Subject: Spray-coating robot for our hire fleet

We hire out spray cells to contractors who line truck bodies, trailers and tanks. We need a six-axis spray coating robot arm that stands on the cell's concrete floor, about 1,000 a year. Hirers are rough with our machines, and each one changes site several times a year.

The arm has to carry 165 kg at its tool face (ISO 9409-1-125-6-M10) and reach 2,655 mm from its turning axis to the centre of the wrist. That centre must also get 3.2 m above the floor, so that the gun comes over the top edge of a truck body. The arm must turn a full circle. We need 100 degrees a second from base, shoulder and elbow, and 150 from the wrist axes. With all its hoses on, the wrist must still bend 60 degrees each way.

It will spray solvent-free two-component polyurea and nothing else: up to 4 kg a minute at 140 bar and at most 70 °C, with a flash point of at least 130 °C. Our cells extract 25,000 m³ an hour and are not classed as explosion zones. Nothing on the arm may change that. Overspray settles everywhere, so we ask for IP54. The supply is 400 V three-phase, with 2.5 kW on average.

On the floor it may take up 850 x 850 mm. Everything from the floor up may weigh 1,700 kg. Our fork trucks must be able to lift the arm, with tines of up to 150 x 60 mm. If a hirer runs the base, shoulder or elbow into the end of its travel at full speed, the repair should be a small part and not a main one.

We buy in the middle of the market, and downtime hurts us more than the price. We expect a normal machine builder with machining, fabrication, painting and assembly of its own, and the usual suppliers of mouldings, forgings, castings, springs, heat treatment, electronics and drives.

**Design reasoning**

## Reach and height fix the links

I number the axes J1 (turning) to J6 (tool). The shoulder stands 312 mm out and 670 mm up, the lower arm is 1,075 mm long, and the forearm runs 1,280 mm with a 225 mm offset, so elbow to wrist is √(1,280² + 225²) = 1,300 mm. The shoulder leans 76° forward. The reach is then 312 + 1,075 × sin 76° + 1,300 = 2,655 mm.

Upright, the wrist centre rises 670 + 1,075 + 1,300 = 3,045 mm above the mounting face. That is short of 3.2 m, and it decides the first row below.

## Five choices

| Question | Chosen | Alternative | Why it loses |
|---|---|---|---|
| Height | Steel riser, mounting face at 583 mm: wrist at 3,628 mm | Arm on the floor | 3,045 mm is under 3,200 |
| Holding the shoulder | Spring balancer | Bigger drive | About 9 kN m at full reach needs 9,000 / (201 × 0.85) = 53 N m from the motor; this size gives 30 |
| | | Counterweight | 4,500 / (9.81 × 0.5 × sin 76°) = 945 kg at 0.5 m; breaks the mass limit |
| Wrist motors | At the elbow, through three concentric shafts | At the wrist | 31 kg carried 1.2 m further out adds 370 N m to the shoulder, which has about 500 to spare |
| End of a full circle | Stop pin that slides 63 mm each way | Fixed pin | Pin and dog, 30 mm each at radius 264, leave only 347° |
| Cleaning the gun | Purge air | Solvent flush | Its vapour could make the cell an explosion zone, with plain 400 V motors in it |

## The balancer

Three nested springs give 57 N/mm together and are fitted 215 mm short of free length, so they pull 12.2 kN with the arm upright. At full lean the rod is out 184 mm: 12.2 + 57 × 0.184 = 22.7 kN on a 0.199 m lever, or 4.5 kN m. The pull grows whichever way the arm leans.

## What each drive needs and gives

Loads are for 165 kg at the tool face. Those marked * include estimated link weights, still to be confirmed by weighing.

| Axis | Needs | Rated / peak, N m | Speed | Motor speed |
|---|---|---|---|---|
| J1 | about 2,500 kg m²*; peak gives 3.2 rad/s² | 3,200 / 8,000 | 130°/s | 3,270 rpm |
| J2 | about 4,600 N m after the balancer, near 50° of lean* | 5,120 / 12,810 | 115°/s | 3,850 rpm |
| J3 | 165 × 9.81 × 1.515 = 2,450, about 3,700 N m with the arm* | 4,360 / 10,900 | 125°/s | 3,560 rpm |
| J4 | 165 × 9.81 × 0.215 = 348 N m | 1,140 / 2,850 | 180°/s | 3,360 rpm |
| J5 | 348 N m | 1,000 / 2,500 | 180°/s | 3,250 rpm |
| J6 | nothing on its axis; 600 N m carries the load 0.37 m off it | 600 / 1,500 | 260°/s | 3,510 rpm |

The motors are rated for 4,000 rpm. The rated torques are at stall: at full speed a 5.5 kW motor gives only 13 N m for long, so fast lifts draw briefly on the peak. All six reducers are bought cycloidal units whose main bearings also carry the links. J1's bears 20.5 kN m of tilt, and the arm puts about 11 kN m* on it.

At that full 20.5 kN m the riser's 406 x 10 mm column sees 20.5 × 10⁶ / (1.20 × 10⁶) = 17 MPa. The most loaded of the base's eight M20 screws gains 15.3 kN when the arm reaches out over a corner, against 100 kN of preload. In the forearm, a 140 x 120 mm tube, the payload causes about 15 MPa.

The wrist's spur gears run as hobbed and hardened. Each tooth is 0.1 mm thin to allow for distortion. The 0.2 mm of play at J4's 56 mm wheel radius, divided by 72 in the reducer, is 0.00005 rad at the wrist.

## Running into the stops

- **J2:** each stop is an aluminium cup of 46 mm with a 4 mm wall, 528 mm² in section. The drive's peak plus the weight press (12,810 + 4,500) / 0.224 = 77 kN on it. That is 146 MPa, under the 170 MPa proof stress. In a full-speed overrun it should fold below 145 kN and is then replaced with its screw. By itself, that force on its 0.224 m lever puts up to 32 kN m on J1's bearings, more than their 20.5, so the J1 reducer must be inspected afterwards.
- **J3:** a steel pin with a 52 mm neck should bend before its seat gives, and pulls out of its bore. It bends at 120 kN, which on a 0.223 m lever turns the lower arm with 27 kN m. J2's reducer is allowed 13.25 and J1's bearings 20.5, and how much reaches them isn't worked out yet.
- **J1:** the sliding pin bears the drive's peak, 8,000 / 0.264 = 30 kN: on a 26 mm lever that is about 300 MPa in 30 mm of 42CrMo4, which yields above 600 when quenched and tempered. But a full-speed overrun with full load damages pin and turret.

## Spray head, hoses and cables

The head is a drilled block. Resin and hardener each have a blind gallery from valve to gun, with no port for solvent. Three more galleries carry atomising, trigger and purge air. If all 4 kg a minute became mist, the extraction would thin it to 4,000 / 417 = 9.6 g/m³, about a quarter of the usual explosion limit of 40 g/m³. The cell must release trigger air only while its extraction runs.

The shafts leave only (120 − 61) / 2 = 29.5 mm beside them in the forearm, so the hoses run outside in a 66 mm conduit. A spring retractor above the elbow gives 330 mm of travel. The price is reduced motion while it is fitted: J4 and J6 90° each way, J5 70°, J3 105° upward.

Twelve torsion cables rise through a 78 mm bore on the J1 axis. They twist over a free length of 1.06 m. Five clamps hold the harness beside the joints. The power and signal sockets differ in size, so their plugs cannot be swapped.

## Pieces, materials, processes

A thousand a year pays for patterns and jigs, but not for dies of this size.

| Pieces | Material | Process and what it asks |
|---|---|---|
| Riser, floor plate | S235 | Flame-cut plate and pipe; riser welded, its four seats milled afterwards into one plane |
| Base | Cast iron | Sand cast; draft, 3 mm of machining stock |
| Turret, lower arm, balancer can, wrist body | Ductile iron | Sand cast, cored, milled |
| Elbow housing, forearm, tilt housing, connector box | A356 | Sand cast; keeps the three arm castings light |
| Spur gears | 16MnCr5 | Turned, hobbed, case-hardened; bores and seats ground |
| J4 and J5 drive tubes | C45 | Drawn tube, turned; undercut behind each blind spline |
| J6 tube, stub and cross shafts | 42CrMo4 | Turned, outer splines hobbed |
| Balancer springs | Spring steel | Hot-coiled, ends ground |
| Guide bush | Phosphor bronze | Turned |
| J2 stop cups | 6063-T6 | Turned; paint dries in air to keep the temper |
| Sheet covers, cable clamps | S235 | Laser-cut, folded where needed |
| Head body | 6061-T6 | Milled from bar, seal faces first |

Bought: motors with brakes and encoders, reducers, bearings, seals, mitre gears, gun, valves, hoses and sockets.

## Assembly and service

1. Build turret, J1 reducer and base upside down, turn them over and bolt them to the riser.
2. Add the J2 drive and lower arm, then the elbow with its four motors.
3. Slide in the forearm as a closed unit. Its shafts end in splines, so the bench-built wrist plugs on.
4. Lay the harness and close clamps and covers.
5. Fit the balancer with the arm upright. Two jacking screws push the last 4 mm.
6. Add head and hoses on site.

Gear rooms have grease ports, and gauge holes at each joint reset its zero.

Fork trucks lift the arm by two pairs of closed pockets, 265 mm before and behind the J1 axis. With one pair, an arm parked wrongly could tip off the forks. Head and hoses come off first, and a transport program, still to be written for the controller, must set the lower arm upright and the forearm hanging, on the side away from the truck. The weight is then about 0.15 m* from the axis. In an arm left at full reach it is (11 − 4.6) / 15.1 = 0.42 m* out, where 4.6 kN m is the share of the missing payload, 165 × 9.81 × 2.87. That is 0.1 m past the pockets' ends, and the far pair holds the base down with 15.1 × 0.1 / 0.64 = 2.4 kN. Sideways, even 100 mm tines bear out to 0.48 m. These sums have the riser and floor plate bolted on. Without their 380 kg the weight of a stretched arm is 6.4 / 11.4 = 0.56 m* out: the far pair then holds 11.4 × 0.24 / 0.64 = 4.3 kN, and sideways the base leans until the pockets on the other side catch their tine. So the arm must be folded before it is lifted off its riser. All this needs tines of at least 900 mm, put through both pairs, and a stretched arm can still overload the truck.

## Check against the brief

| Target | Verdict |
|---|---|
| 165 kg at the tool face | Met by calculation; J2 is tightest at about 4,600 of 5,120 N m, so weigh the links; the four floor anchors must be proved in each site's concrete |
| Reach 2,655 mm | Met, 2,655 |
| Wrist at 3.2 m | Met, 3.63 m |
| Full circle | Met, 370° for the bare arm; with hoses on, to be tested |
| 100 and 150°/s | Geared for it, slowest are 115 and 180; with full load to be tested |
| 60° of bend with hoses | 70° allowed; conduit to be tested |
| ISO tool face | Met: six M10 on a 125 mm circle, 80 mm recess, 10 mm dowel hole |
| 4 kg a minute at 140 bar, 70 °C | Gun and valves bought for 210 bar; flow and heat to be tested |
| Polyurea, no explosion zone | Met only with solvent-free material and proven extraction |
| IP54 | To be tested |
| 400 V; 2.5 kW average | Voltage met, the motors are 400 V types; average to be tested |
| 850 mm square on the floor | Met, 750; the fork pockets overhang to 1,134 mm higher up |
| 1,700 kg | 1,544 estimated; to be weighed |
| Fork tines 150 x 60 mm | Openings of 178 x 78 met; by calculation* the arm stays on tines that pass through both pairs, but must be folded first to spare the truck; lift to be tested |
| Several moves a year | Each site needs four new resin anchors; their resin also fills the floor plate's holes, so freeing the plate must be tried before release |
| Small repair after an overrun | J3's pin designed for it, to be tested, but its blow on the J1 and J2 reducers must still be worked out; J2 missed, as its overrun overloads the J1 reducer, which must be inspected afterwards; J1 missed |
| Middle price | Not costed; drives and castings must be quoted first |
| 1,000 a year | Processes chosen for it |

Still open: the wrist axes, and J3 upward with hoses on, have only the controller's limits. A run past them can tear the hoses, so these limits must be safety-rated, or stops added. The J1 stop must not be used to limit a cell's space.

## Stops that must still change

- **J1 stop:** it needs a small replaceable part that absorbs a full-speed overrun, 0.5 × 2,500 × 2.27² = 6,400 J* and the drive's push, before pin or turret is damaged. Over 50 mm of crush that takes 6,400 / 0.05 + 8,000 / 0.264 = 158 kN*, so the pin, its guide and the turret's dog must be made stronger as well.
- **J2 overrun:** the J1 reducer must be one whose bearings are rated for a blow of 32 + 4.5 = 36.5 kN m from stop and balancer, with the arm's weight and jolt at the shoulder on top, which costs mass and money.
- **J3 overrun:** if more of the pin's 27 kN m reaches the J1 and J2 reducers than they bear, the pin must give at a lower force or the reducers be stronger.

The model below has none of this yet. All three hold up its release, because hirers will run into the stops.

design.py (build123d, millimetres) builds the pieces and their assembly, and ends with product, the parts list, where each made piece names the folder of its shop programs. Its other words: bodies: what moves as one, the first standing still; joins: how the copies of a body hold; joints: a tree, each at 0 in the pose drawn; stops: copies that meet at the end of a range; loops: pins that close a linkage; couples: gears, screws, belts and cables; springs: their two ends; cables: drawn only; order: each copy with the way it comes from, and how far; show: about six seconds of the product at work; stands: false if it is held, hung or bolted down; mounted: what a wall, door or bench holds; yearly: how many are made in a year; spec: the ratings, loads, sizes and flows of such a product; drives: what moves each axis; tools: tool points with their payload; harnesses: wires and cables with their ends, holds and runs, cut to length. Part 1 of 6:

FILE: design.py
"""Six-axis robot that sprays solvent-free polyurea, 165 kg payload and 2655 mm reach, on a welded riser.

Each link is drawn in its own frame: x forward, y to the robot's left, z up, the origin on its joint.
"""

import math
from collections import defaultdict, namedtuple
from contextlib import contextmanager
from functools import cache

from build123d import *


X, Y, Z = Vector(1, 0, 0), Vector(0, 1, 0), Vector(0, 0, 1)
ORIGIN = (0, 0, 0)

# ---------------------------------------------------------------- axes
SHOULDER_OUT, SHOULDER_UP = 312, 670
ARM_LENGTH = 1075
ELBOW_OFFSET = 225
FOREARM_LENGTH = 1280
FLANGE_OUT = 215
POSE = {"J1": 0, "J2": 0, "J3": -1, "J4": 20, "J5": -6, "J6": -20}
RANGE = {"J1": (-185, 185), "J2": (-60, 76), "J3": (-180, 79), "J4": (-360, 360), "J5": (-125, 125), "J6": (-360, 360)}
# Set in the controller while the retractor and the spray head are on. Within them the conduit's clamp stays 75 off the wrist,
# and the conduit needs 1900 of the 2250 that its slack and the retractor give
CELL_LIMITS = {"J3": (-105, 79), "J4": (-90, 90), "J5": (-70, 70), "J6": (-90, 90)}
OVERRUN = 2  # from the end of a range to its mechanical stop
SPEED = {"J1": 130, "J2": 115, "J3": 125, "J4": 180, "J5": 180, "J6": 260}
PAYLOAD = 165

# ---------------------------------------------------------------- shop standards
STOCK = 3  # machining stock on castings
DRAFT = 1.5
LEAD_IN = 0.5
TIGHT, EASY, PILOT_PLAY = 0.01, 0.02, 0.1  # a bearing's inner ring (k5), a keyed hub's fit, a pilot or a shaft that is pushed in blind
# A bearing's outer ring in steel or iron (K6), and in aluminium (P7), where it is still tight when warm.
# Both rings are pressed, so all bearings have C3 play, of which the fits take about 0.012
LIGHT, HOT_TIGHT = 0.005, 0.04
TURNING_TIGHT = 0.018  # an outer ring that turns under its load (N6); its inner ring stands still, and is only LIGHT on its pin (j6)
PITCH = {3: 0.5, 4: 0.7, 5: 0.8, 6: 1, 8: 1.25, 10: 1.5, 12: 1.75, 14: 1.5, 16: 2, 20: 2.5, 30: 2}
CLEARANCE = {3: 3.4, 4: 4.5, 5: 5.5, 6: 6.6, 8: 9, 10: 11, 12: 13.5, 16: 17.5, 20: 22}
# ISO 4762: head diameter, key
CAP_HEAD = {3: (5.5, 2.5), 4: (7, 3), 5: (8.5, 4), 6: (10, 5), 8: (13, 6), 10: (16, 8), 12: (18, 10), 16: (24, 14), 20: (30, 17)}
SUNK_HEAD = {6: (13.4, 4), 8: (17.9, 5), 10: (22.4, 6), 12: (26.9, 8)}  # ISO 10642: head diameter, key
# DIN 6885 by width: height, length, depth in the shaft, depth in the hub
KEYS = {6: (6, 16, 3.5, 2.8), 8: (7, 36, 4, 3.3), 10: (8, 40, 5, 3.3)}
# DIN 471 by shaft: groove diameter, thickness, outside
CIRCLIPS = {15: (14.3, 1, 19), 20: (19, 1.2, 23.5), 35: (33, 1.5, 41), 45: (42.5, 1.75, 52), 60: (57, 2, 68)}
# Snap rings without lugs, by bore: groove diameter, thickness, inside
SNAP_RINGS = {28: (29.3, 1.2, 24.7), 32: (33.3, 1.2, 28.7), 68: (69.8, 1.5, 64.2)}
BEARINGS = {"6802": (15, 24, 5), "6902": (15, 28, 7), "6804": (20, 32, 7), "6807": (35, 47, 7), "6808": (40, 52, 7), "6909": (45, 68, 12),
            "6012": (60, 95, 18), "6812": (60, 78, 10), "6824": (120, 150, 16)}
# Involute splines of 20 degrees, by size: module, teeth, the hub's bore, length of the neck that the hob runs out in
SPLINES = {15: (0.8, 17, 12.8, 10), 20: (1, 18, 17, 12), 35: (1, 33, 32.2, 12), 55: (1, 53, 52.2, 12)}
SLIDING_PLAY, NECK_RADIUS = 0.06, 1.5  # between the flanks of a spline that is pushed in blind, or hardened after broaching; others have EASY
UNDERCUT = 0.8  # behind a blind spline, over its size: the broach runs out there and drops its chips
WASHERS = {8: (8.4, 24, 2), 12: (13, 24, 2.5), 20: (21, 37, 3)}  # ISO 7089; the M8 is the large series, ISO 7093
DOWEL_L, DOWEL_OUT = 24, 10  # the dowels that clock the joints
DOWEL_FLOAT = 2  # each way along a dowel's slot
ZERO_D, ZERO_DEPTH = 6, 10  # each joint has a gauge hole on both its links; they stand in line at 0, for mastering
NIPPLE_THREAD, GREASE_WAY = 6, 5
SEALS = {25: (32, 6), 55: (68, 8), 60: (75, 8), 80: (100, 10), 90: (110, 12)}  # by shaft: outside, width
GROOVE_DEPTH, GROOVE_WIDTH = 0.78, 1.35  # of an O-ring's cord
GASKET_T, GASKET_SQUEEZED = 1.5, 1.25
PLUG_THREAD, PLUG_L, PLUG_SUNK, PASSAGE_D = 14, 10, 0.5, 8  # grease ports for DIN 906 plugs


def circle(pcd, count, start=0.0, step=None):
    """Points on a bolt circle."""
    angles = [math.radians(start + k * (step or 360 / count)) for k in range(count)]
    return tuple((pcd / 2 * math.cos(a), pcd / 2 * math.sin(a)) for a in angles)


def clusters(pcd, groups, count, step, start):
    """A bolt circle in close groups, which pass between a reducer's crankshafts."""
    return tuple(p for g in range(groups) for p in circle(pcd, count, start + g * 360 / groups - step * (count - 1) / 2, step))


def corners(x, y):
    return [(x, y), (-x, y), (-x, -y), (x, -y)]


# ---------------------------------------------------------------- riser
FLOOR_SIDE, FLOOR_T = 750, 25
FOOT_SIDE, FOOT_T, FOOT_NOTCH = 660, 30, 40
COLUMN_D, COLUMN_WALL, COLUMN_H = 406, 10, 500
RIB_T, RIB_REACH, RIB_ANGLE = 25, 367, 38
TOP_L, TOP_W, TOP_T = 650, 580, 30
SIGN_W, SIGN_X, SIGN_DEPTH, SIGN_T = 330, 306, 50, 4
FOOT_SEAT = 2  # milled into the top after welding
DECK = FLOOR_T + FOOT_T + COLUMN_H + TOP_T - FOOT_SEAT
ANCHOR_HOLES = corners(350, 350)
FOOT_BOLTS = corners(215, 295) + corners(295, 295)

# ---------------------------------------------------------------- base
BASE_L, BASE_W, BASE_FLANGE, BASE_PAD = 320, 285, 38, 45  # half sizes, heights
BASE_RELIEF = 4  # between the four feet
BASE_NOTCH, BASE_NOTCH_FLOOR = (282, 330, 45, 95), 30  # a milled flat in the front edge, for a level
EARTH_FLAT = (-178, -134, -292, -246)  # another in the right edge, for the site's earth bond
BASE_BOLTS = corners(285, 200) + corners(235, 250)
BASE_DOWELS, BASE_DOWEL_D, BASE_DOWEL_L, BASE_DOWEL_IN = [(-262, -226), (-262, 226)], 16, 50, 22  # each in the middle of four screws
NECK_R, NECK_TOP, DECK_UNDER = 222, 205, 168
# A sheet closes the base from below: the harness's loop lies on it, and is safe when the arm is set down off its riser
BASE_FLOOR_D, BASE_FLOOR_T, BASE_FLOOR_AT, BASE_FLOOR_SCREWS = 488, 2, 15, circle(468, 4, 45)
DUCT_BACK, DUCT_W, DUCT_H = -322, 62, 135
BOX_W, BOX_BOTTOM, BOX_TOP, BOX_DEPTH, BOX_WALL, BOX_FLOOR = 450, 10, 235, 148, 15, 12
BOX_H, BOX_PARTING = BOX_TOP - BOX_BOTTOM, 4
BOX_SCREWS = [(x, y) for x in (-78, 78) for y in (-80, 25)]
BOX_INLET, BOX_INLET_D = (0, -45), 70
BASE_EARTH, BOX_EARTH, WASHER_T, LUG_T = (-156, -264), (-78, -28), 0.8, 1
PANEL_T = 4
PANEL_SCREWS = [(x, y) for x in (-190, 0, 190) for y in (-BOX_H / 2 + 10, BOX_H / 2 - 10)]
POWER_SOCKET, SIGNAL_SOCKET, BATTERY_BOX, BOARD_AT = (-45, -20), (165, -10), (-150, 40), (70, -10)
# Heavy-duty housings of two sizes, so that neither of the controller's plugs goes on the other's socket: flange length, cut-out, screws
Housing = namedtuple("Housing", "length cut screws")
SIZE_24B, SIZE_10B = Housing(140, (36, 112), tuple(corners(16, 65))), Housing(93, (36, 65), tuple(corners(16, 41.5)))
SOCKETS = {"Panel socket": (POWER_SOCKET, SIZE_24B), "Signal socket": (SIGNAL_SOCKET, SIZE_10B)}
BOARD_L, BOARD_W, BOARD_T, BOARD_STANDOFF = 70, 100, 1.6, 8
BOARD_HOLES = corners(30, 45)
ENCODER_PINS = ["+5V", "GND", "VB", "{}_A", "{}_B", "SCREEN"]
SIGNAL_PINS = ["VIN", *(f"{axis}_A" for axis in POSE), "SCREEN", "GND", *(f"{axis}_B" for axis in POSE), "GND"]
# Two pairs of fork pockets, at the front and the rear: the tines pass through both, so the arm cannot tip off them
POCKET_W, POCKET_H, POCKET_L, POCKET_WALL, POCKET_OUT, POCKET_X = 190, 90, 110, 6, 472, 265
POCKET_BAR_T, POCKET_SCREWS, POCKET_RELIEF_D = 25, [(283, 248), (240, 205)], 42  # the reliefs pass over the hold-down bolts and their washers
POCKET_THREADS = [p for at in POCKET_SCREWS for p in corners(*at)]
TUBE_D, TUBE_BORE, TUBE_TOP, TUBE_FLANGE = 90, 78, 410, 130
TUBE_SCREWS = circle(112, 4, 45)
J1_OUTLET_D, J1_OUTLET_R, J1_OUTLET_ANGLE, J1_OUTLET_Z = 10, 100, -100, 184
# J1 turns more than once round, so its stop is a pin that the turret's dog drives along a slot. Its foot is wider than the pin is high,
# and runs in grease: it would wedge only from a friction of 0.7
DOG_W, J1_PIN_X, J1_PIN_D, J1_PIN_H, J1_PIN_FOOT_D, J1_PIN_FOOT_T = 30, -264, 30, 62, 80, 16
J1_PIN_TRAVEL = math.ceil((DOG_W + J1_PIN_D) / 2 - J1_PIN_X * math.sin(math.radians(RANGE["J1"][1] + OVERRUN - 180)))
J1_GUIDE_W, J1_GUIDE_L, J1_GUIDE_T, J1_GUIDE_SCREWS = 104, 240, 35, corners(36, 104)

# ---------------------------------------------------------------- bought drives
# AC servo motors with brake and absolute encoder
# centre, centre_depth: the DIN 332 thread in the shaft's end
Motor = namedtuple("Motor", "side flange body cap pilot pcd screw shaft reach key key_at centre centre_depth rated peak")
MAIN_MOTOR = Motor(174, 18, 255, 55, 114.3, 200, 12, 35, 75, 10, 50, 12, 28, 30, 75)
WRIST_MOTOR = Motor(130, 12, 180, 35, 110, 145, 8, 24, 55, 8, 28, 8, 19, 12, 30)
SOCKET_H, MOTOR_CORD, SHAFT_SHOULDER = 16, 2, 4
# A centre screw and an end washer draw each pinion against its shaft's shoulder: the washer's piece, outside, thickness and
# distance from the motor's face, and the screw's length
EndWasher = namedtuple("EndWasher", "piece d t at screw")
END_WASHERS = {MAIN_MOTOR: EndWasher("Main end washer", 46, 10, 77, 35), WRIST_MOTOR: EndWasher("Wrist end washer", 32, 8, 62, 30)}
# Cycloidal reducers with their main bearings; z = 0 is the back of the case flange, +z the output side; ring: the O-ring in the output face
Reducer = namedtuple("Reducer", "flange_d flange_t body_d spigot front carrier_d out hole case_screw case_bolts out_screw out_bolts ratio ring cord dowel dowel_at")
J1_RED = Reducer(440, 30, 384, 15, 93, 300, 106, 171, 12, circle(412, 24, 7.5), 16, circle(250, 18, 10), 40, 216, 2.5, 10, circle(250, 1))
J2_RED = Reducer(340, 25, 280, 12, 122, 250, 140, 57, 12, circle(312, 20, 9), 16, clusters(210, 3, 7, 14.5, 30), 201, 176, 2.5, 10, circle(210, 1, 90))
J3_RED = Reducer(310, 22, 250, 25, 95, 220, 110, 57, 12, circle(282, 16, 11.25), 16, clusters(184, 3, 6, 16.5, 30), 171, 150, 2.5, 10, circle(184, 1, 90))
J4_RED = Reducer(222, 18, 176, 15, 58, 160, 64, 51, 10, circle(198, 16, 11.25), 10, circle(138, 12, 15), 72, 110, 2, 10, circle(138, 1))
J5_RED = Reducer(200, 16, 160, 10, 56, 130, 68, 43, 8, circle(182, 12, 15), 12, clusters(106, 2, 5, 22.5, 90), 91, 85, 2, 10, circle(106, 1, 157.5))
J6_RED = Reducer(184, 14, 140, 20, 37, 124, 42, 25, 8, circle(164, 12, 15), 8, circle(98, 12, 15), 81, None, 2, 6, circle(98, 1, 180))
J5_SCREW_SEAT = 15
# New grease goes through the J5 and J6 reducers, and drives the old out beyond them: at a plug in the J5 cover, and at a screw before the J6 output seal.
REDUCER_WAY_D, REDUCER_WAY_R, J6_OUTLET_AT, J6_OUTLET_R = 6, 34, 32, 73
GEARING_EFFICIENCY = 0.85

# ---------------------------------------------------------------- turret
TABLE_UNDER, TURRET_PARTING, TABLE_TOP, TABLE_R, TABLE_LEFT = 305, 317, 355, 275, 392
J1_MODULE, J1_PINION_Z, CENTRE_GEAR_Z = 2.5, 26, 98
J1_MOTOR_Y = -J1_MODULE * (J1_PINION_Z + CENTRE_GEAR_Z) / 2
J1_MOTOR_FACE, CENTRE_GEAR_AT, CENTRE_GEAR_W, CENTRE_BEARING_AT, DOME_TOP = 410, 335, 25, 364, 400
TUBE_SEAL_AT = CENTRE_BEARING_AT + 18
# The centre gear's bearing is pressed on the hub and slides into the turret, clear of the seat's floor, so no fitting force crosses its balls.
# Its outer ring is set in retaining compound, as the tooth force swings round at each reversal and would fret a loose ring
CENTRE_SEAT_PLAY, CENTRE_SEAT_CLEAR = 0.05, 0.5
CENTRE_GEAR_SCREWS = circle(150, 8, 22.5)
RING_R, RING_FACE, J2_MOTOR_FACE, J2_SEAT = 190, 86, -22, 45
CHEEK_T, OUTER_CHEEK = 40, 366
STOP_ANGLE, STOP_R, STOP_Y, STOP_D, STOP_H = 120, 224, 56, 46, 12
# J2 ends where a crush buffer on the arm's lug meets a steel pad on one of the turret's two horns. The buffer is a cup that bears the drive's peak
# unharmed. In an overrun at full speed, reach and load it folds at under 145 kN, takes up to 4.9 kJ, and is then replaced with its screw
BUFFER_L, BUFFER_WALL, BUFFER_END, BUFFER_SCREW, PAD_SCREW = 66, 4, 6, (6, 80), (10, 25)
LUG_BACK = 25  # the seat of the rear buffer
WINDOW_TOP = 705
GUARD_AT, GUARD_SCREWS, BRACKET_T = (48, 440), [(0, -28), (0, 28)], 6
TABLE_CLAMP = (122, 205)
CHEEK_PADS = [(-100, 415, 0), (-215, 400, 0), (-160, 488, 90)]  # x, z, and how each is turned
RING_THREADS = circle(361, 8, -60, 15)  # for stops that narrow J2

# ---------------------------------------------------------------- balancer
PIVOT_X, BALANCER_Y, PIVOT_Z = -303, 183, 636
CRANK = 200
PIVOT_SPAN = math.hypot(SHOULDER_OUT - PIVOT_X, SHOULDER_UP - PIVOT_Z)
PIVOT_SLOPE = math.degrees(math.atan2(SHOULDER_UP - PIVOT_Z, SHOULDER_OUT - PIVOT_X))
EYE_AT = PIVOT_SPAN - CRANK
STROKE = math.sqrt(PIVOT_SPAN**2 + CRANK**2 - 2 * PIVOT_SPAN * CRANK * math.cos(math.radians(RANGE["J2"][1]))) - EYE_AT
CAN_R, CAN_BORE, CAN_BACK, CAN_FRONT, CAN_FLANGE_D, CAN_BOSS, CAN_VENT_D = 145, 262, -200, 300, 298, 160, 90
CAN_SCREWS, LID_SCREWS, LID_D, LID_T = circle(281, 12, 15), circle(116, 4, 45), 140, 4
END_PLATE_T, END_SPIGOT = 28, 6
ROD_D, ROD_THREAD, GUIDE_D, GUIDE_L, GUIDE_FLANGE = 40, 30, 56, 100, 14
GUIDE_FLANGE_D, GUIDE_NIPPLE_AT, WIPER_D, WIPER_W = 76, 5.5, 50, 5
SEAT_AT, SEAT_T = -136, 20
SPRING_FITTED, SPRING_PRELOAD = CAN_FRONT - END_SPIGOT - SEAT_AT, 215
# Three nested springs, wound right, left and right: 57 N/mm together. They pull 12.2 kN with the arm upright and 22.7 kN at full lean,
# which gives 2300 N m at 35 degrees and 4500 N m at 76
OUTER_SPRING, MIDDLE_SPRING, INNER_SPRING = (254, 22, 7), (202, 18, 9), (160, 14, 12)  # outside, wire, active coils
EYE_R, EYE_W, EYE_SHANK, EYE_NECK, EYE_PIN_D, PIVOT_PIN_D = 36, 40, 70, 52, 35, 40
# The eye is tightened on the rod's shoulder with 450 N m and threadlocker. Wherever it then stands, two brass-tipped screws lock its thread
LOCK_SCREW_D, LOCK_SCREW_L, LOCK_SCREW_AT = 8, 10, 16
PIN_CAP_D, PIN_CAP_T, PIN_SCREWS = 90, 10, circle(68, 4, 45)

# ---------------------------------------------------------------- lower arm
ARM_PARTING, ARM_INNER, ARM_OUTER, ARM_WALL = 215, 92, 315, 12
# along the arm, rear edge, front edge, inner face, outer face
ARM_ROWS = [(0, -140, 168, 99, 250), (110, -122, 180, 95, 272), (215, -86, 184, 94, 311), (350, -80, 184, 99, 315),
            (560, -80, 180, 136, 315), (780, -88, 170, 180, 315), (900, -116, 156, 200, 314), (990, -136, 146, 202, 312),
            (1075, -138, 138, 203, 309)]
LOW_HUB_R, LOW_HUB_SHIFT, LOW_HUB_RIM, LOW_HUB_FACE = 168, 10, 264, 222
TOP_HUB_R, TOP_HUB_INNER, TOP_HUB_FACE = 152, 198, 305
CRANK_AT = (-CRANK * math.cos(math.radians(PIVOT_SLOPE)), -CRANK * math.sin(math.radians(PIVOT_SLOPE)))
CRANK_FACE, CRANK_INNER, FORK_BOTTOM = 250, 122, -160
LUG_ROOT, LUG_TIP, LUG_SEAT_L, LUG_SEAT_DEPTH = 120, 32, 56, 58  # the retractor's tube passes the tip when J3 swings back
LUG_FLARE = 36  # the stop lug grows outward toward its root
LUG_BACKING, LUG_BACKING_T = (-20, 200, 100, 310), 16  # the wall is thicker behind the lug, from the hub up and on to the front wall
CHANNEL_X, CHANNEL_W, CHANNEL_FROM, CHANNEL_TO = 42, 104, 310, 770
COVER_W, COVER_L, COVER_AT, COVER_T = 156, 225, 565, 3
COVER_SCREWS = corners(66, 98)
ARM_BOSSES = [(135, 205), (135, 322), (135, 770), (130, 880), (-52, 400), (-62, 880)]
HUB_BOSSES, HUB_BOSS_TOP = [(160, -30), (-8, -156)], 270
LOW_CLAMP, LOW_CLAMP_SLOPE, HIGH_CLAMP = (-70, 190), 8, (45, 820)
HUB_RECESS_R = 142
HUB_RECESS = [*((s * HUB_RECESS_R, -HUB_RECESS_R, HUB_RECESS_R) for s in (-1, 1)), (HUB_RECESS_R, 58, 112), (10, 196, 30), (-HUB_RECESS_R, 58, 112)]
SADDLE_W, SADDLE_H, SADDLE_L, SADDLE_T, SADDLE_FOOT = 64, 60, 46, 3, 24
SADDLE_SCREWS = [(-48, 0), (48, 0)]
CLAMP_BASE_T, CLAMP_LEG_W, CLAMP_LEG_L, CLAMP_LEG_SCREWS = 3, 26, 77, [(46, -40), (46, -64)]  # the plate under each saddle of the lower arm
SLEEVE_D, TRUNK_D = 48, 34
TUBE_CLAMP_Y, TUBE_CLAMP_Z, TUBE_CLAMP_T, TUBE_CLAMP_SCREWS = -40, 600, 10, [(-104, 0), (-134, 0)]

# ---------------------------------------------------------------- elbow and forearm
ELBOW_R, J3_MOTOR_FACE, J3_SEAT, ELBOW_SIDE = 168, 72, 160, 150
ELBOW_WALL, ELBOW_RIBS = 16, (165, 230)  # the ribs prop the gearbox on the side web
GUSSET_T, GUSSET_ENDS = 24, [(50, 100, 140), (156, 88, 216)]  # x, and from which z to which, at the ring and at the gearbox
ELBOW_GUSSETS = [(J3_MOTOR_FACE + 2, 30), (ELBOW_SIDE - GUSSET_T - 1,) * 2]  # the y of each at both ends
GEARBOX_BACK, GEARBOX_FRONT, GEARBOX_TOP = 150, 270, 360
# along the forearm, half width, half height, to the slanted flats, corner radius
GEARBOX_ROWS = [(147, 142, 138, 182, 14), (178, 142, 138, 180, 16), (210, 142, 138, 160, 40), (244, 141, 138, 153, 60), (273, 124, 124, 126, 100)]
ELBOW_BOSSES = [(205, 60), (205, -10), (240, 118)]  # blind threads for equipment, closed by screws
ELBOW_RING_THREADS = circle(322, 5, -120, 15)  # for stops that narrow J3
MODULE = 2
# pinion teeth, wheel teeth, direction of the motor from the forearm's axis, where the wheel's teeth begin
WRIST_GEARS = {"J4": (36, 56, 42, 215), "J5": (42, 50, 138, 195), "J6": (40, 40, 240, 172)}
GEAR_W, PINION_HUB_D = 16, 46
GEARBOX_FLOOR, J6_BEARING_AT, J5_BEARING_AT, J4_BEARING_AT = 170, 200, 222, 258
J6_FRONT_BEARING_AT, J5_FRONT_BEARING_AT = 866, 908
# The drive tubes: outside, bore, rear end, front end, the spline in the front end, its depth, the width of the undercut behind it
Tube = namedtuple("Tube", "d bore rear front spline socket undercut")
J4_TUBE, J5_TUBE, J6_TUBE = Tube(61, 49, 237, 953, 55, 32, 5), Tube(46, 30, 190, 922, 35, 36, 8), Tube(22, 12, 168, 880, 15, 22, 6)
J4_KEY_AT, J5_KEY_AT, J4_SET_SCREWS_AT, SPOT_DEPTH = 248, 205, 242, 1.5
# Three lip seals, one inside the other, keep the gearbox's grease out of the forearm. Each runs on the ground hub of a wheel,
# and the hubs are set on their tubes in retaining compound, which closes keyways and spline
J4_HUB_D, J5_HUB_D, J6_HUB_D, J4_COLLAR_D, J4_COLLAR_L = 80, 55, 25, 78, 3
RETAINER_D, RETAINER_BORE, RETAINER_LIP, RETAINER_SCREWS = 128, 86, 2, circle(112, 6, 15)
RETAINER_T = RETAINER_LIP + SEALS[J4_HUB_D][1]
# One pin on the elbow meets the lower arm's front and back at the two ends of J3. Its neck bears the drive's peak (69 kN) without yielding.
# In an overrun at full speed and load (1.2 kJ) it bends 10 mm at 120 kN, which its seat bears, and is then replaced
J3_STOP, J3_STOP_BOSS_D, J3_STOP_FLOOR, J3_SHANK_D, J3_PIN_SEAT, J3_NECK_D, J3_NECK_L = (157, 158), 120, 10, 70, 90, 52, 40
J3_PIN_D, J3_BUFFER_D, J3_BUFFER_L, J3_PIN_KEEPERS = 48, 60, 55, [(-44, 0), (44, 0)]
ELBOW_CLAMP, ELBOW_CLAMP_SLOPE = (204, 250), -20
ELBOW_COVER_X, ELBOW_COVER_T, ELBOW_COVER_Y = 273, 2, (-120, 146)
ELBOW_COVER_SCREWS = [(95, 66), (132, 66), (112, -15)]
ELBOW_PADS = [(x, y) for x in (184, 230) for y in (-50, 5)]
FOREARM_D, FOREARM_BORE, FOREARM_FLANGE_D, FOREARM_FLANGE_T, FOREARM_SPIGOT = 140, 120, 222, 22, 130
FOREARM_CORD = 2
FOREARM_SEAM = 1.5
FOREARM_SCREWS, FOREARM_DOWEL = circle(190, 12, 15), circle(190, 1)
FOREARM_PADS = [422.5 + 170 * k for k in range(3)]
J4_SEAT, BELL_D = 970, 232

# ---------------------------------------------------------------- wrist
WRIST_BACK = J4_SEAT + J4_RED.out - FOREARM_LENGTH
WRIST_FLANGE_D, WRIST_FLANGE_T, WRIST_NECK_R = 190, 32, 49
WRIST_RIM_THREADS = (-28, -14, 14, 28)  # degrees from the left; for a hose clamp
HEAD_R, HEAD_FRONT, HEAD_RIGHT, HEAD_LEFT, HEAD_BORE = 66, 50, -52, 50, 80
# catalogue mitre gears: teeth, face width, bore, key (none: the bore is splined), front and back from the apex, hub
Mitre = namedtuple("Mitre", "teeth face bore key front back hub")
J5_MITRE, J6_MITRE = Mitre(36, 12, 35, 6, 29, 52, 50), Mitre(22, 9, 15, None, 16.5, 36, 22)
J5_STUB_BACK, J5_STUB_FRONT, J6_STUB_BACK, J6_STUB_FRONT = -390, -25.5, -420, -13.5
J5_STUB_D, J5_STUB_BORE, J6_STUB_D, CROSS_D = 38, 20, 17, 18
J5_STUB_KEY, J5_STUB_SPLINE, J6_STUB_SPLINE = -41, 30, 20
FORK_RIGHT, FORK_LEFT, J5_SEAT, J5_RING_R, J5_COVER_OUT = -60, 56, -104, 106, -146
CASE_FLOOR, CASE_FACE, CASE_BACK, CASE_FRONT, CASE_HALF, SIDE_COVER_T = 76, 109, -72, 156, 73, 6
SIDE_COVER_SCREWS, SIDE_COVER_VENT = [(x, s * z) for x, z in ((-57, 32), (45, 58), (143, 38)) for s in (-1, 1)], [(-25, 0)]
SIDE_GEAR_Z, IDLER_Z, SIDE_GEAR_W, SIDE_GEAR_HUB = 27, 26, 14, 4
SIDE_GEAR_AT, SIDE_GEAR_TOP = CASE_FLOOR + SIDE_GEAR_HUB, CASE_FLOOR + SIDE_GEAR_W + 2 * SIDE_GEAR_HUB
CROSS_OUT = MODULE * (SIDE_GEAR_Z + IDLER_Z)
CARTRIDGE_D, CARTRIDGE_SPIGOT, CARTRIDGE_SCREWS = 60, 36, circle(46, 4, 45)
J6_SEAT, J6_SEAT_DEPTH, NOSE_R = 158, 23, 91
# ISO 9409-1-125-6-M10
TOOL_D, TOOL_RECESS, TOOL_SCREWS, TOOL_DOWEL = 160, 80, circle(125, 6, 30), circle(125, 1, 0)
TOOL_T = FLANGE_OUT - J6_SEAT - J6_RED.out

# ---------------------------------------------------------------- spray head and dress pack
CARRIER_T, HEAD_SIDE, HEAD_T, HEAD_BOSS_D, HEAD_BOSS_H = 8, 148, 50, 100, 14
HEAD_BAR = HEAD_SIDE + 4  # the four sides carry face seals, and are milled to Ra 1.6
MODULE_SCREWS = [(-30, 0), (30, 0)]
GALLERY_D, GALLERY_OUT, FLUID_LEVEL, AIR_LEVEL = 8, 14, 16, 30
AIR_GALLERIES = (-GALLERY_OUT, GALLERY_OUT, 40)  # atomising, trigger and purge air
SHELF_Z, WRIST_CLAMP = 50, (-85, 238)
CONDUIT_D, CONDUIT_ROOT, CONDUIT_CLAMP_H = 66, 61, 55
WEAR_RING_D, WEAR_RING_W = 92, 36
RETRACTOR_Y, RETRACTOR_Z, RETRACTOR_BACK, RETRACTOR_L, RETRACTOR_D, RETRACTOR_BORE = -38, 648, -750, 590, 136, 128
RETRACTOR_CLAMPS, RETRACTOR_CLAMP_H = (-200, -360), 76
# Its bracket is welded from box section: a post leans back from a foot on the gearbox, and a boom carries the shelf for the clamps
BOOM_H, BOOM_W, BOOM_WALL, BOOM_R, BOOM_Y, POST_X, POST_LEAN = 80, 50, 4, 8, 46, 205, 45
BRACKET_FOOT_T, BRACKET_SHELF_T = 12, 10
RETRACTOR_END, RETRACTOR_PLUG, SLIDER_L, RETRACTOR_TRAVEL = 50, 20, 50, 330
SHELL_D, SHELL_L, SHELL_SCREWS = 112, 20, circle(90, 2, -45, 90)
RETRACTOR_SPRING, RETRACTOR_PRELOAD = (118, 7, 14), 90  # outside, wire, active coils
RETRACTOR_FITTED = RETRACTOR_L - 2 * RETRACTOR_PLUG - SLIDER_L


# ================================================================ features
# Each machining feature notes what it cuts, and the programs are written from these notes.
FEATURES = []
DOWN, UP = (Align.CENTER, Align.CENTER, Align.MAX), (Align.CENTER, Align.CENTER, Align.MIN)
HERE = Location()


def on(origin, up, x=None):
    """A work plane at origin, looking along up."""
    return Plane(origin=origin, z_dir=up, x_dir=x or (Y if abs(up.X) > 0.9 else X)).location


def way(place, direction=Z):
    return (place * Pos(direction)).position - place.position


def spot(place, *point):
    return (place * Pos(*point)).position


def left(y=0, x=0, z=0):
    """The plane at y that looks to the robot's left; its points are (x, -z)."""
    return on((x, y, z), Y)


def right(y=0, x=0, z=0):
    """The plane at y that looks to the robot's right; its points are (x, z)."""
    return on((x, y, z), -Y)


def flipped(points):
    return [(p[0], -p[1], *p[2:]) for p in points]


def note(kind, **sizes):
    FEATURES.append(dict(kind=kind, **sizes))


def outline(points):
    """A flat face through (x, y) or (x, y, corner radius)."""
    ends, edges = [], []
    for k, point in enumerate(points):
        here, radius = Vector(*point[:2]), point[2] if len(point) > 2 else 0
        back, ahead = ((Vector(*points[(k + s) % len(points)][:2]) - here).normalized() for s in (-1, 1))
        half = math.radians(back.get_angle(ahead)) / 2
        run = radius / math.tan(half)
        middle = here + (back + ahead).normalized() * (radius / math.sin(half) - radius) if radius else None
        ends.append((here + back * run, middle, here + ahead * run))
    for (start, middle, end), following in zip(ends, ends[1:] + ends[:1]):
        if middle is not None:
            edges.append(Edge.make_three_point_arc(start, middle, end))
        if (following[0] - end).length > 1e-6:
            edges.append(Edge.make_line(end, following[0]))
    sketch = Face(Wire(edges))
    return sketch if sketch.normal_at().Z > 0 else -sketch


def oblong(x0, x1, y0, y1, radius=0):
    return [(x0, y0, radius), (x1, y0, radius), (x1, y1, radius), (x0, y1, radius)]


def centred(length, width, radius=0):
    return oblong(-length / 2, length / 2, -width / 2, width / 2, radius)


def polygon(across, sides, radius=0):
    return [(*p, radius) for p in circle(across / math.cos(math.pi / sides), sides, 180 / sides)]


def slab(points, z0, z1, place=HERE, mode=Mode.ADD):
    extrude(place * Pos(0, 0, z0) * outline(points), z1 - z0, dir=way(place), mode=mode)


def spin(profile, place=HERE, mode=Mode.ADD, angle=360):
    """Revolves (radius, height) or (radius, height, corner radius) about the plane's normal."""
    revolve(place * Rot(90, 0, 0) * outline(profile), Axis(place.position, way(place)), angle, mode=mode)


def rod(d, z0, z1, place=HERE, points=((0, 0),), mode=Mode.ADD):
    with Locations(*[place * Pos(*p, z0) for p in points]):
        Cylinder(d / 2, z1 - z0, align=UP, mode=mode)


def inset(points, by):
    """The same outline, smaller all round."""
    line = [Vector(*p[:2]) for p in points]
    hand = math.copysign(1, sum(a.cross(b).Z for a, b in zip(line, line[1:] + line[:1])))
    out = []
    for k, point in enumerate(points):
        before, after = (Z.cross(line[(j + 1) % len(line)] - line[j]).normalized() * hand for j in (k - 1, k))
        moved = line[k] + (before + after) * (by / (1 + before.dot(after)))
        radius = point[2] if len(point) > 2 else 0
        out.append((moved.X, moved.Y, radius and max(radius - math.copysign(by, before.cross(after).Z * hand), 1)))
    return out


def drafted(points, height, place=HERE, edge=0, draft=DRAFT):
    """A solid that narrows from the plane to height, on either side of it, with a rounded far edge."""
    if height < 0:
        return drafted(flipped(points), -height, place * Rot(180, 0, 0), edge, draft)
    solid = lofted([(HERE, points), (Pos(0, 0, height), inset(points, height * math.tan(math.radians(draft))))], ruled=True)
    return place * (solid.fillet(edge, solid.edges().group_by(Axis.Z)[-1]) if edge else solid)


def pad(points, *heights, place=HERE, edge=0, draft=DRAFT, mode=Mode.ADD):
    add([drafted(points, h, place, edge, draft) for h in heights], mode=mode)


def boss(d, height, place, edge=3, mode=Mode.ADD, draft=3):
    spin([(0, 0), (d / 2 + height * math.tan(math.radians(draft)), 0), (d / 2, height, edge), (0, height)], place, mode)


def ridged(place, reach):
    """Drafts an end face both ways from the parting, which runs along the plane's y."""
    drop = reach * math.tan(math.radians(1.2))
    slab([(-reach, -drop), (0, 0), (reach, -drop), (reach, 30), (-reach, 30)], -reach, reach, place * right(), Mode.SUBTRACT)


def faced(place, d=0, inner=0, points=None, above=STOCK + 0.5, name="face"):
    """Mills flat down to the plane, inside a circle or a rounded oblong (x0, x1, y0, y1)."""
    note("face", place=place, d=d, inner=inner, box=points, above=above, name=name)
    if points:
        slab(oblong(*points, 10), 0, above, place, Mode.SUBTRACT)
    else:
        spin(oblong(inner / 2, d / 2, 0, above), place, Mode.SUBTRACT)


def back_faced(place, inner, d, above):
    """Cuts a flange's back with a disc cutter that comes from the other side."""
    note("back face", place=place, d=d, inner=inner, above=above, name="back of the flange")
    spin(oblong(inner / 2, d / 2, 0, above), place, Mode.SUBTRACT)


def flanked(place, length, depth, above, name):
    """Mills an upright face with the cutter's side: it runs along the plane's x, looks toward its y, and reaches down by depth."""
    note("flank", place=place, length=length, depth=depth, above=above, name=name)
    slab(oblong(-length / 2, length / 2, 0, above), -depth, 0, place, Mode.SUBTRACT)


def bored(place, d, depth, name, cored=0, fit=True):
    """A round seat or recess; a seat has a lead-in. cored: the hole that is there before."""
    note("bore", place=place, d=d, depth=depth, cored=cored, fit=fit, name=name)
    mouth = [(d / 2, -LEAD_IN), (d / 2 + LEAD_IN, 0)] if fit else [(d / 2, 0)]
    spin([(0, -depth), (d / 2, -depth), *mouth, (0, 0)], place, Mode.SUBTRACT)


def outer_seat(size, tight=LIGHT):
    """Diameter and depth of the seat for a bearing's outer ring."""
    return BEARINGS[size][1] - tight, BEARINGS[size][2]


def inner_seat(size, tight=TIGHT):
    return BEARINGS[size][0] + tight


def drilled(place, points, d, depth, name="holes", flat=False, reamed=False):
    note("drill", place=place, points=points, d=d, depth=depth, flat=flat, reamed=reamed, name=name)
    rod(d, -depth, 0, place, points, Mode.SUBTRACT)


def cleared(place, points, screw, depth, sunk=0):
    """Clearance holes for a screw, counterbored by sunk."""
    if sunk:
        drilled(place, points, CAP_HEAD[screw][0] + (1 if screw < 8 else 2), sunk, f"M{screw} counterbores", flat=True)
    drilled(place, points, CLEARANCE[screw], depth, f"M{screw} clearance holes")


def countersunk(place, screw, depth):
    """A clearance hole for an ISO 10642 screw."""
    d, head = CLEARANCE[screw], SUNK_HEAD[screw][0]
    note("drill", place=place, points=[(0, 0)], d=d, depth=depth, flat=False, reamed=False, name=f"M{screw} clearance hole", countersink=head)
    spin([(0, -depth), (d / 2, -depth), (d / 2, (d - head) / 2), (head / 2, 0), (0, 0)], place, Mode.SUBTRACT)


def tapped(place, points, screw, depth, through=False, name=None):
    note("tap", place=place, points=points, d=screw, pitch=PITCH[screw], depth=depth, through=through, name=name or f"M{screw} threads")
    core = [] if through else [(screw - PITCH[screw], -depth - 2 * PITCH[screw])]
    profile = steps(0, (screw, -depth), *core)
    hole = Solid.revolve(Rot(90, 0, 0) * outline([(0, 0), *profile, (0, profile[-1][1])]), 360, Axis.Z)
    add([place * Pos(*p) * hole for p in points], mode=Mode.SUBTRACT)


def dowel_hole(place, points, d, depth=DOWEL_OUT + 1):
    drilled(place, points, d, depth, "dowel hole", flat=True, reamed=True)


def dowel_slot(place, points, d, depth=DOWEL_OUT + 1):
    """The pilot centres the joint and the dowel only clocks it, so the slot points at the axis. Both are cut in one set-up."""
    for x, y in points:
        slotted(place * Pos(x, y) * Rot(0, 0, math.degrees(math.atan2(y, x))), d + 2 * DOWEL_FLOAT, d + EASY, depth, "dowel slot")


def zero_hole(at, out):
    drilled(on(at, out), [(0, 0)], ZERO_D, ZERO_DEPTH, "zero gauge hole", flat=True, reamed=True)


def nipple_seat(place, reach):
    tapped(place, [(0, 0)], NIPPLE_THREAD, 8, name="grease nipple thread")
    drilled(place, [(0, 0)], GREASE_WAY, reach, "grease way")


def grease_ports(ports, passage=PASSAGE_D):
    """Each is a place, and how far it is from there to the gear room."""
    for place, reach in ports:
        tapped(place, [(0, 0)], PLUG_THREAD, PLUG_L + 3, name="grease port")
        drilled(place, [(0, 0)], passage, reach, "passage of the grease port")


def slotted(place, length, width, depth, name):
    """A round-ended slot along the plane's x."""
    note("slot", place=place, length=length, width=width, depth=depth, name=name)
    slab(centred(length, width, width / 2), -depth, 0, place, Mode.SUBTRACT)


def key_seat(key, d, z):
    """A P9 seat, which grips its key."""
    _, length, depth, _ = KEYS[key]
    slotted(on((d / 2, 0, z), X, Z), length - 2 * TIGHT, key - 2 * TIGHT, depth, "key seat")


def keyway(key, d, z0, z1):
    note("keyway", width=key, to=d / 2 + KEYS[key][3], z0=z0, z1=z1)
    slab(oblong(0, d / 2 + KEYS[key][3], -key / 2, key / 2), z0, z1, mode=Mode.SUBTRACT)


def steps(z, *rounds):
    """(radius, height) along a shaft or bore that begins at z and goes on by (diameter, to)."""
    points = []
    for d, to in rounds:
        points += [(d / 2, z), (d / 2, to)]
        rise = d / 2 - points[-3][0] if len(points) > 2 else 0
        if 0 < abs(rise) < 0.3:  # two fits of one size meet in a short cone
            k = -3 if rise > 0 else -2
            points[k] = (points[k][0], z - math.copysign(1, rise))
        z = to
    return points


def turned(outside, inside=None, edge=LEAD_IN):
    """Revolves the outside and the bore about z, and chamfers the outer corners that have room for it."""
    loop = outside + (inside[::-1] if inside else [(0, outside[-1][1]), (0, outside[0][1])])
    broken = []
    for k, point in enumerate(loop):
        here = Vector(*point)
        back, ahead = (Vector(*loop[(k + s) % len(loop)]) - here for s in (-1, 1))
        square = abs(back.dot(ahead)) < 1e-6 and ahead.cross(back).Z > 0
        room = min(back.length, ahead.length) > 2.5 * edge
        cut = [here + v.normalized() * edge for v in (back, ahead)] if square and room and point[0] else [here]
        broken.append([(v.X, v.Y) for v in cut])
    outer, inner = sum(broken[: len(outside)], []), sum(broken[len(outside) :], [])
    note("turn", outside=outer, inside=inner[::-1] if inside else None)
    spin(outer + inner)


def circlip_groove(d, z, side):
    """A groove whose ring bears on the face at z from that side."""
    root, thick, _ = CIRCLIPS[d]
    z0, z1 = sorted((z, z + side * (thick + 0.1)))
    note("groove", d=root, outer=d, z0=z0, z1=z1)
    spin(oblong(root / 2, d / 2 + 0.2, z0, z1), mode=Mode.SUBTRACT)

def inner_groove(bore, d, z0, z1, name):
    note("inner groove", d=d, bore=bore, z0=z0, z1=z1, name=name)
    spin(oblong(bore / 2 - 0.2, d / 2, z0, z1), mode=Mode.SUBTRACT)


def snap_ring_groove(bore, z, side=-1):
    """A groove whose ring bears on the face at z from that side."""
    root, thick, _ = SNAP_RINGS[bore]
    inner_groove(bore, root, *sorted((z, z + side * (thick + 0.1))), "snap ring groove")


BACKLASH = 0.1


def half_tooth(module, teeth, r, backlash=BACKLASH):
    """Half the angle of a 20 degree involute tooth at radius r."""
    pitch_r = module * teeth / 2
    rolled = [math.acos(min(1, pitch_r * math.cos(math.radians(20)) / v)) for v in (pitch_r, r)]
    return (math.pi * module / 2 - backlash) / (2 * pitch_r) + math.tan(rolled[0]) - rolled[0] - math.tan(rolled[1]) + rolled[1]


def toothed(module, teeth, z0, z1):
    """Cuts the gaps of a spur gear; one tooth stands on +x."""
    note("teeth", module=module, teeth=teeth, z0=z0, z1=z1)
    root, tip = module * (teeth / 2 - 1.25), module * (teeth / 2 + 1.1)
    foot = max(root, module * teeth / 2 * math.cos(math.radians(20)))
    radii = [foot, foot + (tip - foot) / 3, tip]
    a, b = ([Vector(r, 0).rotate(Axis.Z, s * (180 / teeth - math.degrees(half_tooth(module, teeth, r)))) for r in radii] for s in (-1, 1))
    low_a, low_b = a[0] * (root / foot), b[0] * (root / foot)
    edges = [Edge.make_three_point_arc(*a), Edge.make_line(a[2], b[2]), Edge.make_three_point_arc(*b), Edge.make_line(low_a, low_b)]
    if foot > root:
        edges += [Edge.make_line(low_a, a[0]), Edge.make_line(low_b, b[0])]
    gap = Solid.extrude(Face(Wire(edges)), (0, 0, z1 - z0))
    add([Pos(0, 0, z0) * Rot(0, 0, (k + 0.5) * 360 / teeth) * gap for k in range(teeth)], mode=Mode.SUBTRACT)


def spline_tip(size):
    return size - PILOT_PLAY


def splined(size, end, to):
    """Hobs a shaft from its end; the last stretch before to is a neck with round corners, in which the hob runs out."""
    module, teeth, _, neck = SPLINES[size]
    root, last = module * (teeth - 2.5) - 0.1, to - math.copysign(neck, to - end)
    z0, z1 = sorted((last, to))
    note("neck", d=root, outer=size, z0=z0, z1=z1)
    spin([(root / 2, z0, NECK_RADIUS), (size, z0), (size, z1), (root / 2, z1, NECK_RADIUS)], mode=Mode.SUBTRACT)
    toothed(module, teeth, *sorted((end, last + math.copysign(NECK_RADIUS, to - end))))


def spline_socket(size, z0, z1, play=EASY):
    """Broaches the gaps for a splined shaft into a hub's bore; one gap lies on +x."""
    module, teeth, bore, _ = SPLINES[size]
    radii = [bore / 2 - 0.05, (bore + size) / 4, size / 2 + 0.1]
    a, b = ([Vector(r, 0).rotate(Axis.Z, s * math.degrees(half_tooth(module, teeth, r, BACKLASH - play))) for r in radii] for s in (-1, 1))
    note("socket", teeth=teeth, gap=a + b[::-1], z0=z0, z1=z1)
    edges = [Edge.make_three_point_arc(*a), Edge.make_line(a[2], b[2]), Edge.make_three_point_arc(*b), Edge.make_line(a[0], b[0])]
    gap = Solid.extrude(Face(Wire(edges)), (0, 0, z1 - z0))
    add([Pos(0, 0, z0) * Rot(0, 0, k * 360 / teeth) * gap for k in range(teeth)], mode=Mode.SUBTRACT)


def blind_spline(tube):
    """The spline in a drive tube's front end, and the undercut behind it."""
    back = tube.front - tube.socket
    inner_groove(SPLINES[tube.spline][2], tube.spline + UNDERCUT, back - tube.undercut, back, "undercut behind the spline")
    spline_socket(tube.spline, back - tube.undercut / 2, tube.front, SLIDING_PLAY)


def folded(points, thick, y0, y1, radius=None):
    """A strip from y0 to y1 whose underside runs through (x, z)."""
    radius = radius or thick
    note("fold", points=points, thick=thick, radius=radius)
    line = [Vector(*p) for p in points]
    normals = [Z.cross(b - a).normalized() for a, b in zip(line, line[1:])]
    under, over = [], []
    for k, point in enumerate(line):
        before, after = normals[max(k - 1, 0)], normals[min(k, len(normals) - 1)]
        turn = before.cross(after).Z
        radii = (0, 0) if abs(turn) < 1e-9 else (radius + thick, radius) if turn > 0 else (radius, radius + thick)
        top = point + (before + after) * (thick / (1 + before.dot(after)))
        under.append((point.X, point.Y, radii[0]))
        over.append((top.X, top.Y, radii[1]))
    slab(under + over[::-1], -y1, -y0, right())


def evenly(rows, count):
    """Rows at even steps of their first number, on curves through the given ones that never overshoot."""
    rates = [[(v - u) / (b[0] - a[0]) for u, v in zip(a, b)] for a, b in zip(rows, rows[1:])]
    slopes = [rates[0], *([2 * p * q / (p + q) if p * q > 0 else 0 for p, q in zip(a, b)] for a, b in zip(rates, rates[1:])), rates[-1]]
    out = []
    for i in range(count):
        s = rows[0][0] + (rows[-1][0] - rows[0][0]) * i / (count - 1)
        k = max(j for j in range(len(rates)) if rows[j][0] <= s + 1e-9)
        h = rows[k + 1][0] - rows[k][0]
        t = (s - rows[k][0]) / h
        out.append([(1 + 2 * t) * (1 - t) ** 2 * a + t * (1 - t) ** 2 * h * p + t * t * (3 - 2 * t) * b + t * t * (t - 1) * h * q
                    for a, b, p, q in zip(rows[k], rows[k + 1], slopes[k], slopes[k + 1])])
    return out


def lofted(sections, ruled=False):
    """A solid through (place, outline) pairs."""
    return Solid.make_loft([place * outline(points).outer_wire() for place, points in sections], ruled)


# ================================================================ riser: flame-cut plate, MAG welded
@cache
def make_floor_plate():
    with BuildPart() as plate:
        slab(centred(FLOOR_SIDE, FLOOR_SIDE, 10), 0, FLOOR_T)
        cleared(Pos(0, 0, FLOOR_T), ANCHOR_HOLES, 20, FLOOR_T)
        tapped(Pos(0, 0, FLOOR_T), FOOT_BOLTS, 20, FLOOR_T, through=True)
    return plate.part


@cache
def make_riser_foot():
    with BuildPart() as foot:
        slab(centred(FOOT_SIDE, FOOT_SIDE, 15), 0, FOOT_T)
        for angle in range(0, 360, 90):
            slab(oblong(FOOT_SIDE / 2 - 20, FOOT_SIDE, -FOOT_NOTCH, FOOT_NOTCH, 15), 0, FOOT_T, Rot(0, 0, angle), Mode.SUBTRACT)
        rod(COLUMN_D - 60, 0, FOOT_T, mode=Mode.SUBTRACT)
        cleared(Pos(0, 0, FOOT_T), FOOT_BOLTS, 20, FOOT_T)
    return foot.part


@cache
def make_riser_column():
    with BuildPart() as column:
        spin(oblong(COLUMN_D / 2 - COLUMN_WALL, COLUMN_D / 2, 0, COLUMN_H))
    return column.part


@cache
def make_riser_rib():
    with BuildPart() as rib:
        slab(oblong(COLUMN_D / 2, RIB_REACH, 0, COLUMN_H), 0, RIB_T)
    return rib.part


@cache
def riser_top_blank():
    with BuildPart() as blank:
        slab(centred(TOP_L, TOP_W, 15), 0, TOP_T)
        rod(COLUMN_D - 60, 0, TOP_T, mode=Mode.SUBTRACT)
    return blank.part


@cache
def make_riser_top():
    blank = riser_top_blank()
    with BuildPart() as top:
        add(blank)
        seats = Pos(0, 0, TOP_T - FOOT_SEAT)
        for sx, sy in corners(1, 1):
            faced(seats, points=(*sorted((sx * 195, sx * (TOP_L / 2 + 12))), *sorted((sy * 155, sy * (TOP_W / 2 + 12)))), above=FOOT_SEAT, name="seat for a foot")
        tapped(seats, BASE_BOLTS, 20, TOP_T - FOOT_SEAT, through=True)
        dowel_hole(seats, BASE_DOWELS, BASE_DOWEL_D, BASE_DOWEL_IN)
    return top.part


@cache
def make_riser_panel():
    with BuildPart() as panel:
        folded([(-SIGN_W / 2, SIGN_DEPTH), (-SIGN_W / 2, 0), (SIGN_W / 2, 0), (SIGN_W / 2, SIGN_DEPTH)], SIGN_T, 0, COLUMN_H)
    return panel.part


# ================================================================ base
@cache
def base_room():
    with BuildPart() as room:
        spin([(0, BASE_RELIEF), (252, BASE_RELIEF), (248, 34), (NECK_R - 20, 124), (NECK_R - 23, DECK_UNDER - STOCK, 20), (TUBE_D / 2 - 3, DECK_UNDER - STOCK), (TUBE_D / 2 - 5, 230), (0, 230)])
        pad(oblong(DUCT_BACK - 60, -150, -DUCT_W, DUCT_W, 20), DUCT_H - BASE_RELIEF, place=Pos(0, 0, BASE_RELIEF), edge=15)
        pad(oblong(DUCT_BACK + 28, -130, -100, 100, 20), DECK_UNDER - 8 - BASE_RELIEF, place=Pos(0, 0, BASE_RELIEF), edge=15)  # under the J1 stop
        for x, y in BASE_FLOOR_SCREWS:
            pad(oblong(-13, 30, -13, 13, 10), 90, place=on((x, y, BASE_FLOOR_AT - STOCK), Z, Vector(x, y, 0)), mode=Mode.SUBTRACT)
    return room.part


@cache
def base_casting():
    room = base_room()
    with BuildPart() as base:
        parting = Pos(0, 0, BASE_RELIEF)
        corner = [(BASE_L - 4, 135, 15), (BASE_L, 150, 15), (BASE_L, BASE_W - 35, 15), (BASE_L - 35, BASE_W, 15), (195, BASE_W, 15), (180, BASE_W - 4, 15)]
        pad([(sx * x, sy * y, r) for sx, sy in corners(1, 1) for x, y, r in corner[:: sx * sy]], BASE_FLANGE - BASE_RELIEF, place=parting, edge=4)
        spin([(0, 20), (276, 20), (275, BASE_FLANGE + 1), (268, BASE_FLANGE + 3, 10), (NECK_R - 4, 128, 170), (NECK_R - 7, NECK_TOP + STOCK, 6), (0, NECK_TOP + STOCK)])
        seat = [(205, 278, 12), (205, 200, 12), (255, 165, 12), (313, 165, 12), (313, 246, 12), (281, 278, 12)]
        for sx, sy in corners(1, 1):
            pad([(sx * x, sy * y, r) for x, y, r in seat], BASE_PAD + STOCK - BASE_RELIEF, -STOCK - BASE_RELIEF, place=parting)
            add(lofted([(Pos(0, 0, 30), oblong(sx * 110 - 14, sx * 110 + 14, *sorted((sy * 150, sy * 278)), 7)),
                        (Pos(0, 0, 190), oblong(sx * 110 - 10, sx * 110 + 10, *sorted((sy * 160, sy * 200)), 7))]))
        pad(oblong(DUCT_BACK - 6, -150, -100, 100, 12), DUCT_H + 30, place=parting, edge=8)
        pad(oblong(DUCT_BACK, -150, -J1_GUIDE_L / 2 - 7, J1_GUIDE_L / 2 + 7, 12), NECK_TOP + STOCK - BASE_RELIEF, place=parting, edge=2)  # seat of the J1 stop
        slab(oblong(DUCT_BACK - 20, DUCT_BACK, -110, 110), 0, NECK_TOP, mode=Mode.SUBTRACT)
        add(room, mode=Mode.SUBTRACT)
        spin([(0, J1_FOOT - 1), (98, J1_FOOT - 1), (100, J1_FOOT + STOCK), (146, J1_FOOT + STOCK), (147, 220), (0, 220)], mode=Mode.SUBTRACT)
    return base.part


BOX_PLACE = on((DUCT_BACK, 0, (BOX_TOP + BOX_BOTTOM) / 2), -X, -Y)
J1_FOOT = TABLE_UNDER - J1_RED.out
J1_GUIDE_PLACE = Pos(J1_PIN_X, 0, NECK_TOP)
J1_OUTLET, J1_ZERO = circle(2 * J1_OUTLET_R, 1, J1_OUTLET_ANGLE), X.rotate(Axis.Z, 15)
BASE_PORTS = [(Rot(0, 0, J1_OUTLET_ANGLE) * on((NECK_R - 5.5, 0, J1_OUTLET_Z), X), NECK_R - J1_OUTLET_R)]  # starts just outside the drafted neck


@cache
def make_base():
    casting = base_casting()
    with BuildPart() as base:
        add(casting)
        feet = [(*sorted((sx * 200, sx * 320)), *sorted((sy * 160, sy * 285))) for sx, sy in corners(1, 1)]
        for foot in feet:
            faced(on(ORIGIN, -Z), points=foot, above=STOCK + 1, name="foot")
        dowel_hole(on(ORIGIN, -Z), flipped(BASE_DOWELS), BASE_DOWEL_D, BASE_DOWEL_L - BASE_DOWEL_IN + 2)
        lugs = on((0, 0, BASE_FLOOR_AT), -Z)
        faced(lugs, BASE_FLOOR_D + 6, 430, name="lugs for the floor")
        tapped(lugs, BASE_FLOOR_SCREWS, 6, 14)
        under = on((0, 0, DECK_UNDER), -Z)
        faced(under, 284, 216, name="screw seats under the deck")
        faced(under, TUBE_FLANGE + 6, TUBE_D - 20, name="cable tube face")
        cleared(under, J1_RED.out_bolts, 16, NECK_TOP - DECK_UNDER)
        tapped(under, TUBE_SCREWS, 6, 12)
        bored(under, TUBE_D, NECK_TOP - DECK_UNDER - 5, "cable tube seat", cored=TUBE_D - 10)
        faced(Pos(0, 0, NECK_TOP), 2 * NECK_R - 6, 286, above=6.5, name="deck")
        faced(Pos(0, 0, J1_FOOT), 291, 190, name="J1 reducer face")
        bored(Pos(0, 0, NECK_TOP), J1_RED.carrier_d, NECK_TOP - J1_FOOT, "J1 reducer pilot", cored=290)
        dowel_slot(Pos(0, 0, J1_FOOT), flipped(J1_RED.dowel_at), J1_RED.dowel)
        drilled(Pos(0, 0, J1_FOOT), J1_OUTLET, PASSAGE_D, J1_FOOT - J1_OUTLET_Z - 1, "grease outlet")
        grease_ports(BASE_PORTS, J1_OUTLET_D)
        faced(J1_GUIDE_PLACE, points=(-62, 120, -J1_GUIDE_L / 2 - 10, J1_GUIDE_L / 2 + 10), name="seat of the J1 stop")
        tapped(J1_GUIDE_PLACE, J1_GUIDE_SCREWS, 12, 27)
        zero_hole(J1_ZERO * (NECK_R - 4) + Z * J1_OUTLET_Z, J1_ZERO)
        for foot in feet:
            faced(Pos(0, 0, BASE_PAD), points=foot, above=11, name="bolt pad")
        faced(Pos(0, 0, BASE_NOTCH_FLOOR), points=BASE_NOTCH, above=BASE_FLANGE - BASE_NOTCH_FLOOR + 1, name="flat for a level")
        cleared(Pos(0, 0, BASE_PAD), BASE_BOLTS, 20, BASE_PAD)
        tapped(Pos(0, 0, BASE_PAD), POCKET_THREADS, 16, 29, name="M16 threads for the fork pockets")
        faced(Pos(0, 0, BASE_NOTCH_FLOOR), points=EARTH_FLAT, above=BASE_FLANGE - BASE_NOTCH_FLOOR + 1, name="flat for the earth bond")
        tapped(Pos(0, 0, BASE_NOTCH_FLOOR), [BASE_EARTH], 8, 16)
        tapped(BOX_PLACE, BOX_SCREWS, 8, 16)
    return base.part


@cache
def make_base_floor():
    with BuildPart() as floor:
        rod(BASE_FLOOR_D, 0, BASE_FLOOR_T)
        cleared(Pos(0, 0, BASE_FLOOR_T), BASE_FLOOR_SCREWS, 6, BASE_FLOOR_T)
    return floor.part


J1_GUIDE_NIPPLES = [on((0, s * J1_GUIDE_L / 2, J1_PIN_FOOT_T / 2 + 2), Y * s) for s in (-1, 1)]


@cache
def stop_guide_blank():
    with BuildPart() as blank:
        slab(centred(J1_GUIDE_W, J1_GUIDE_L, 8), 0, J1_GUIDE_T)
    return blank.part
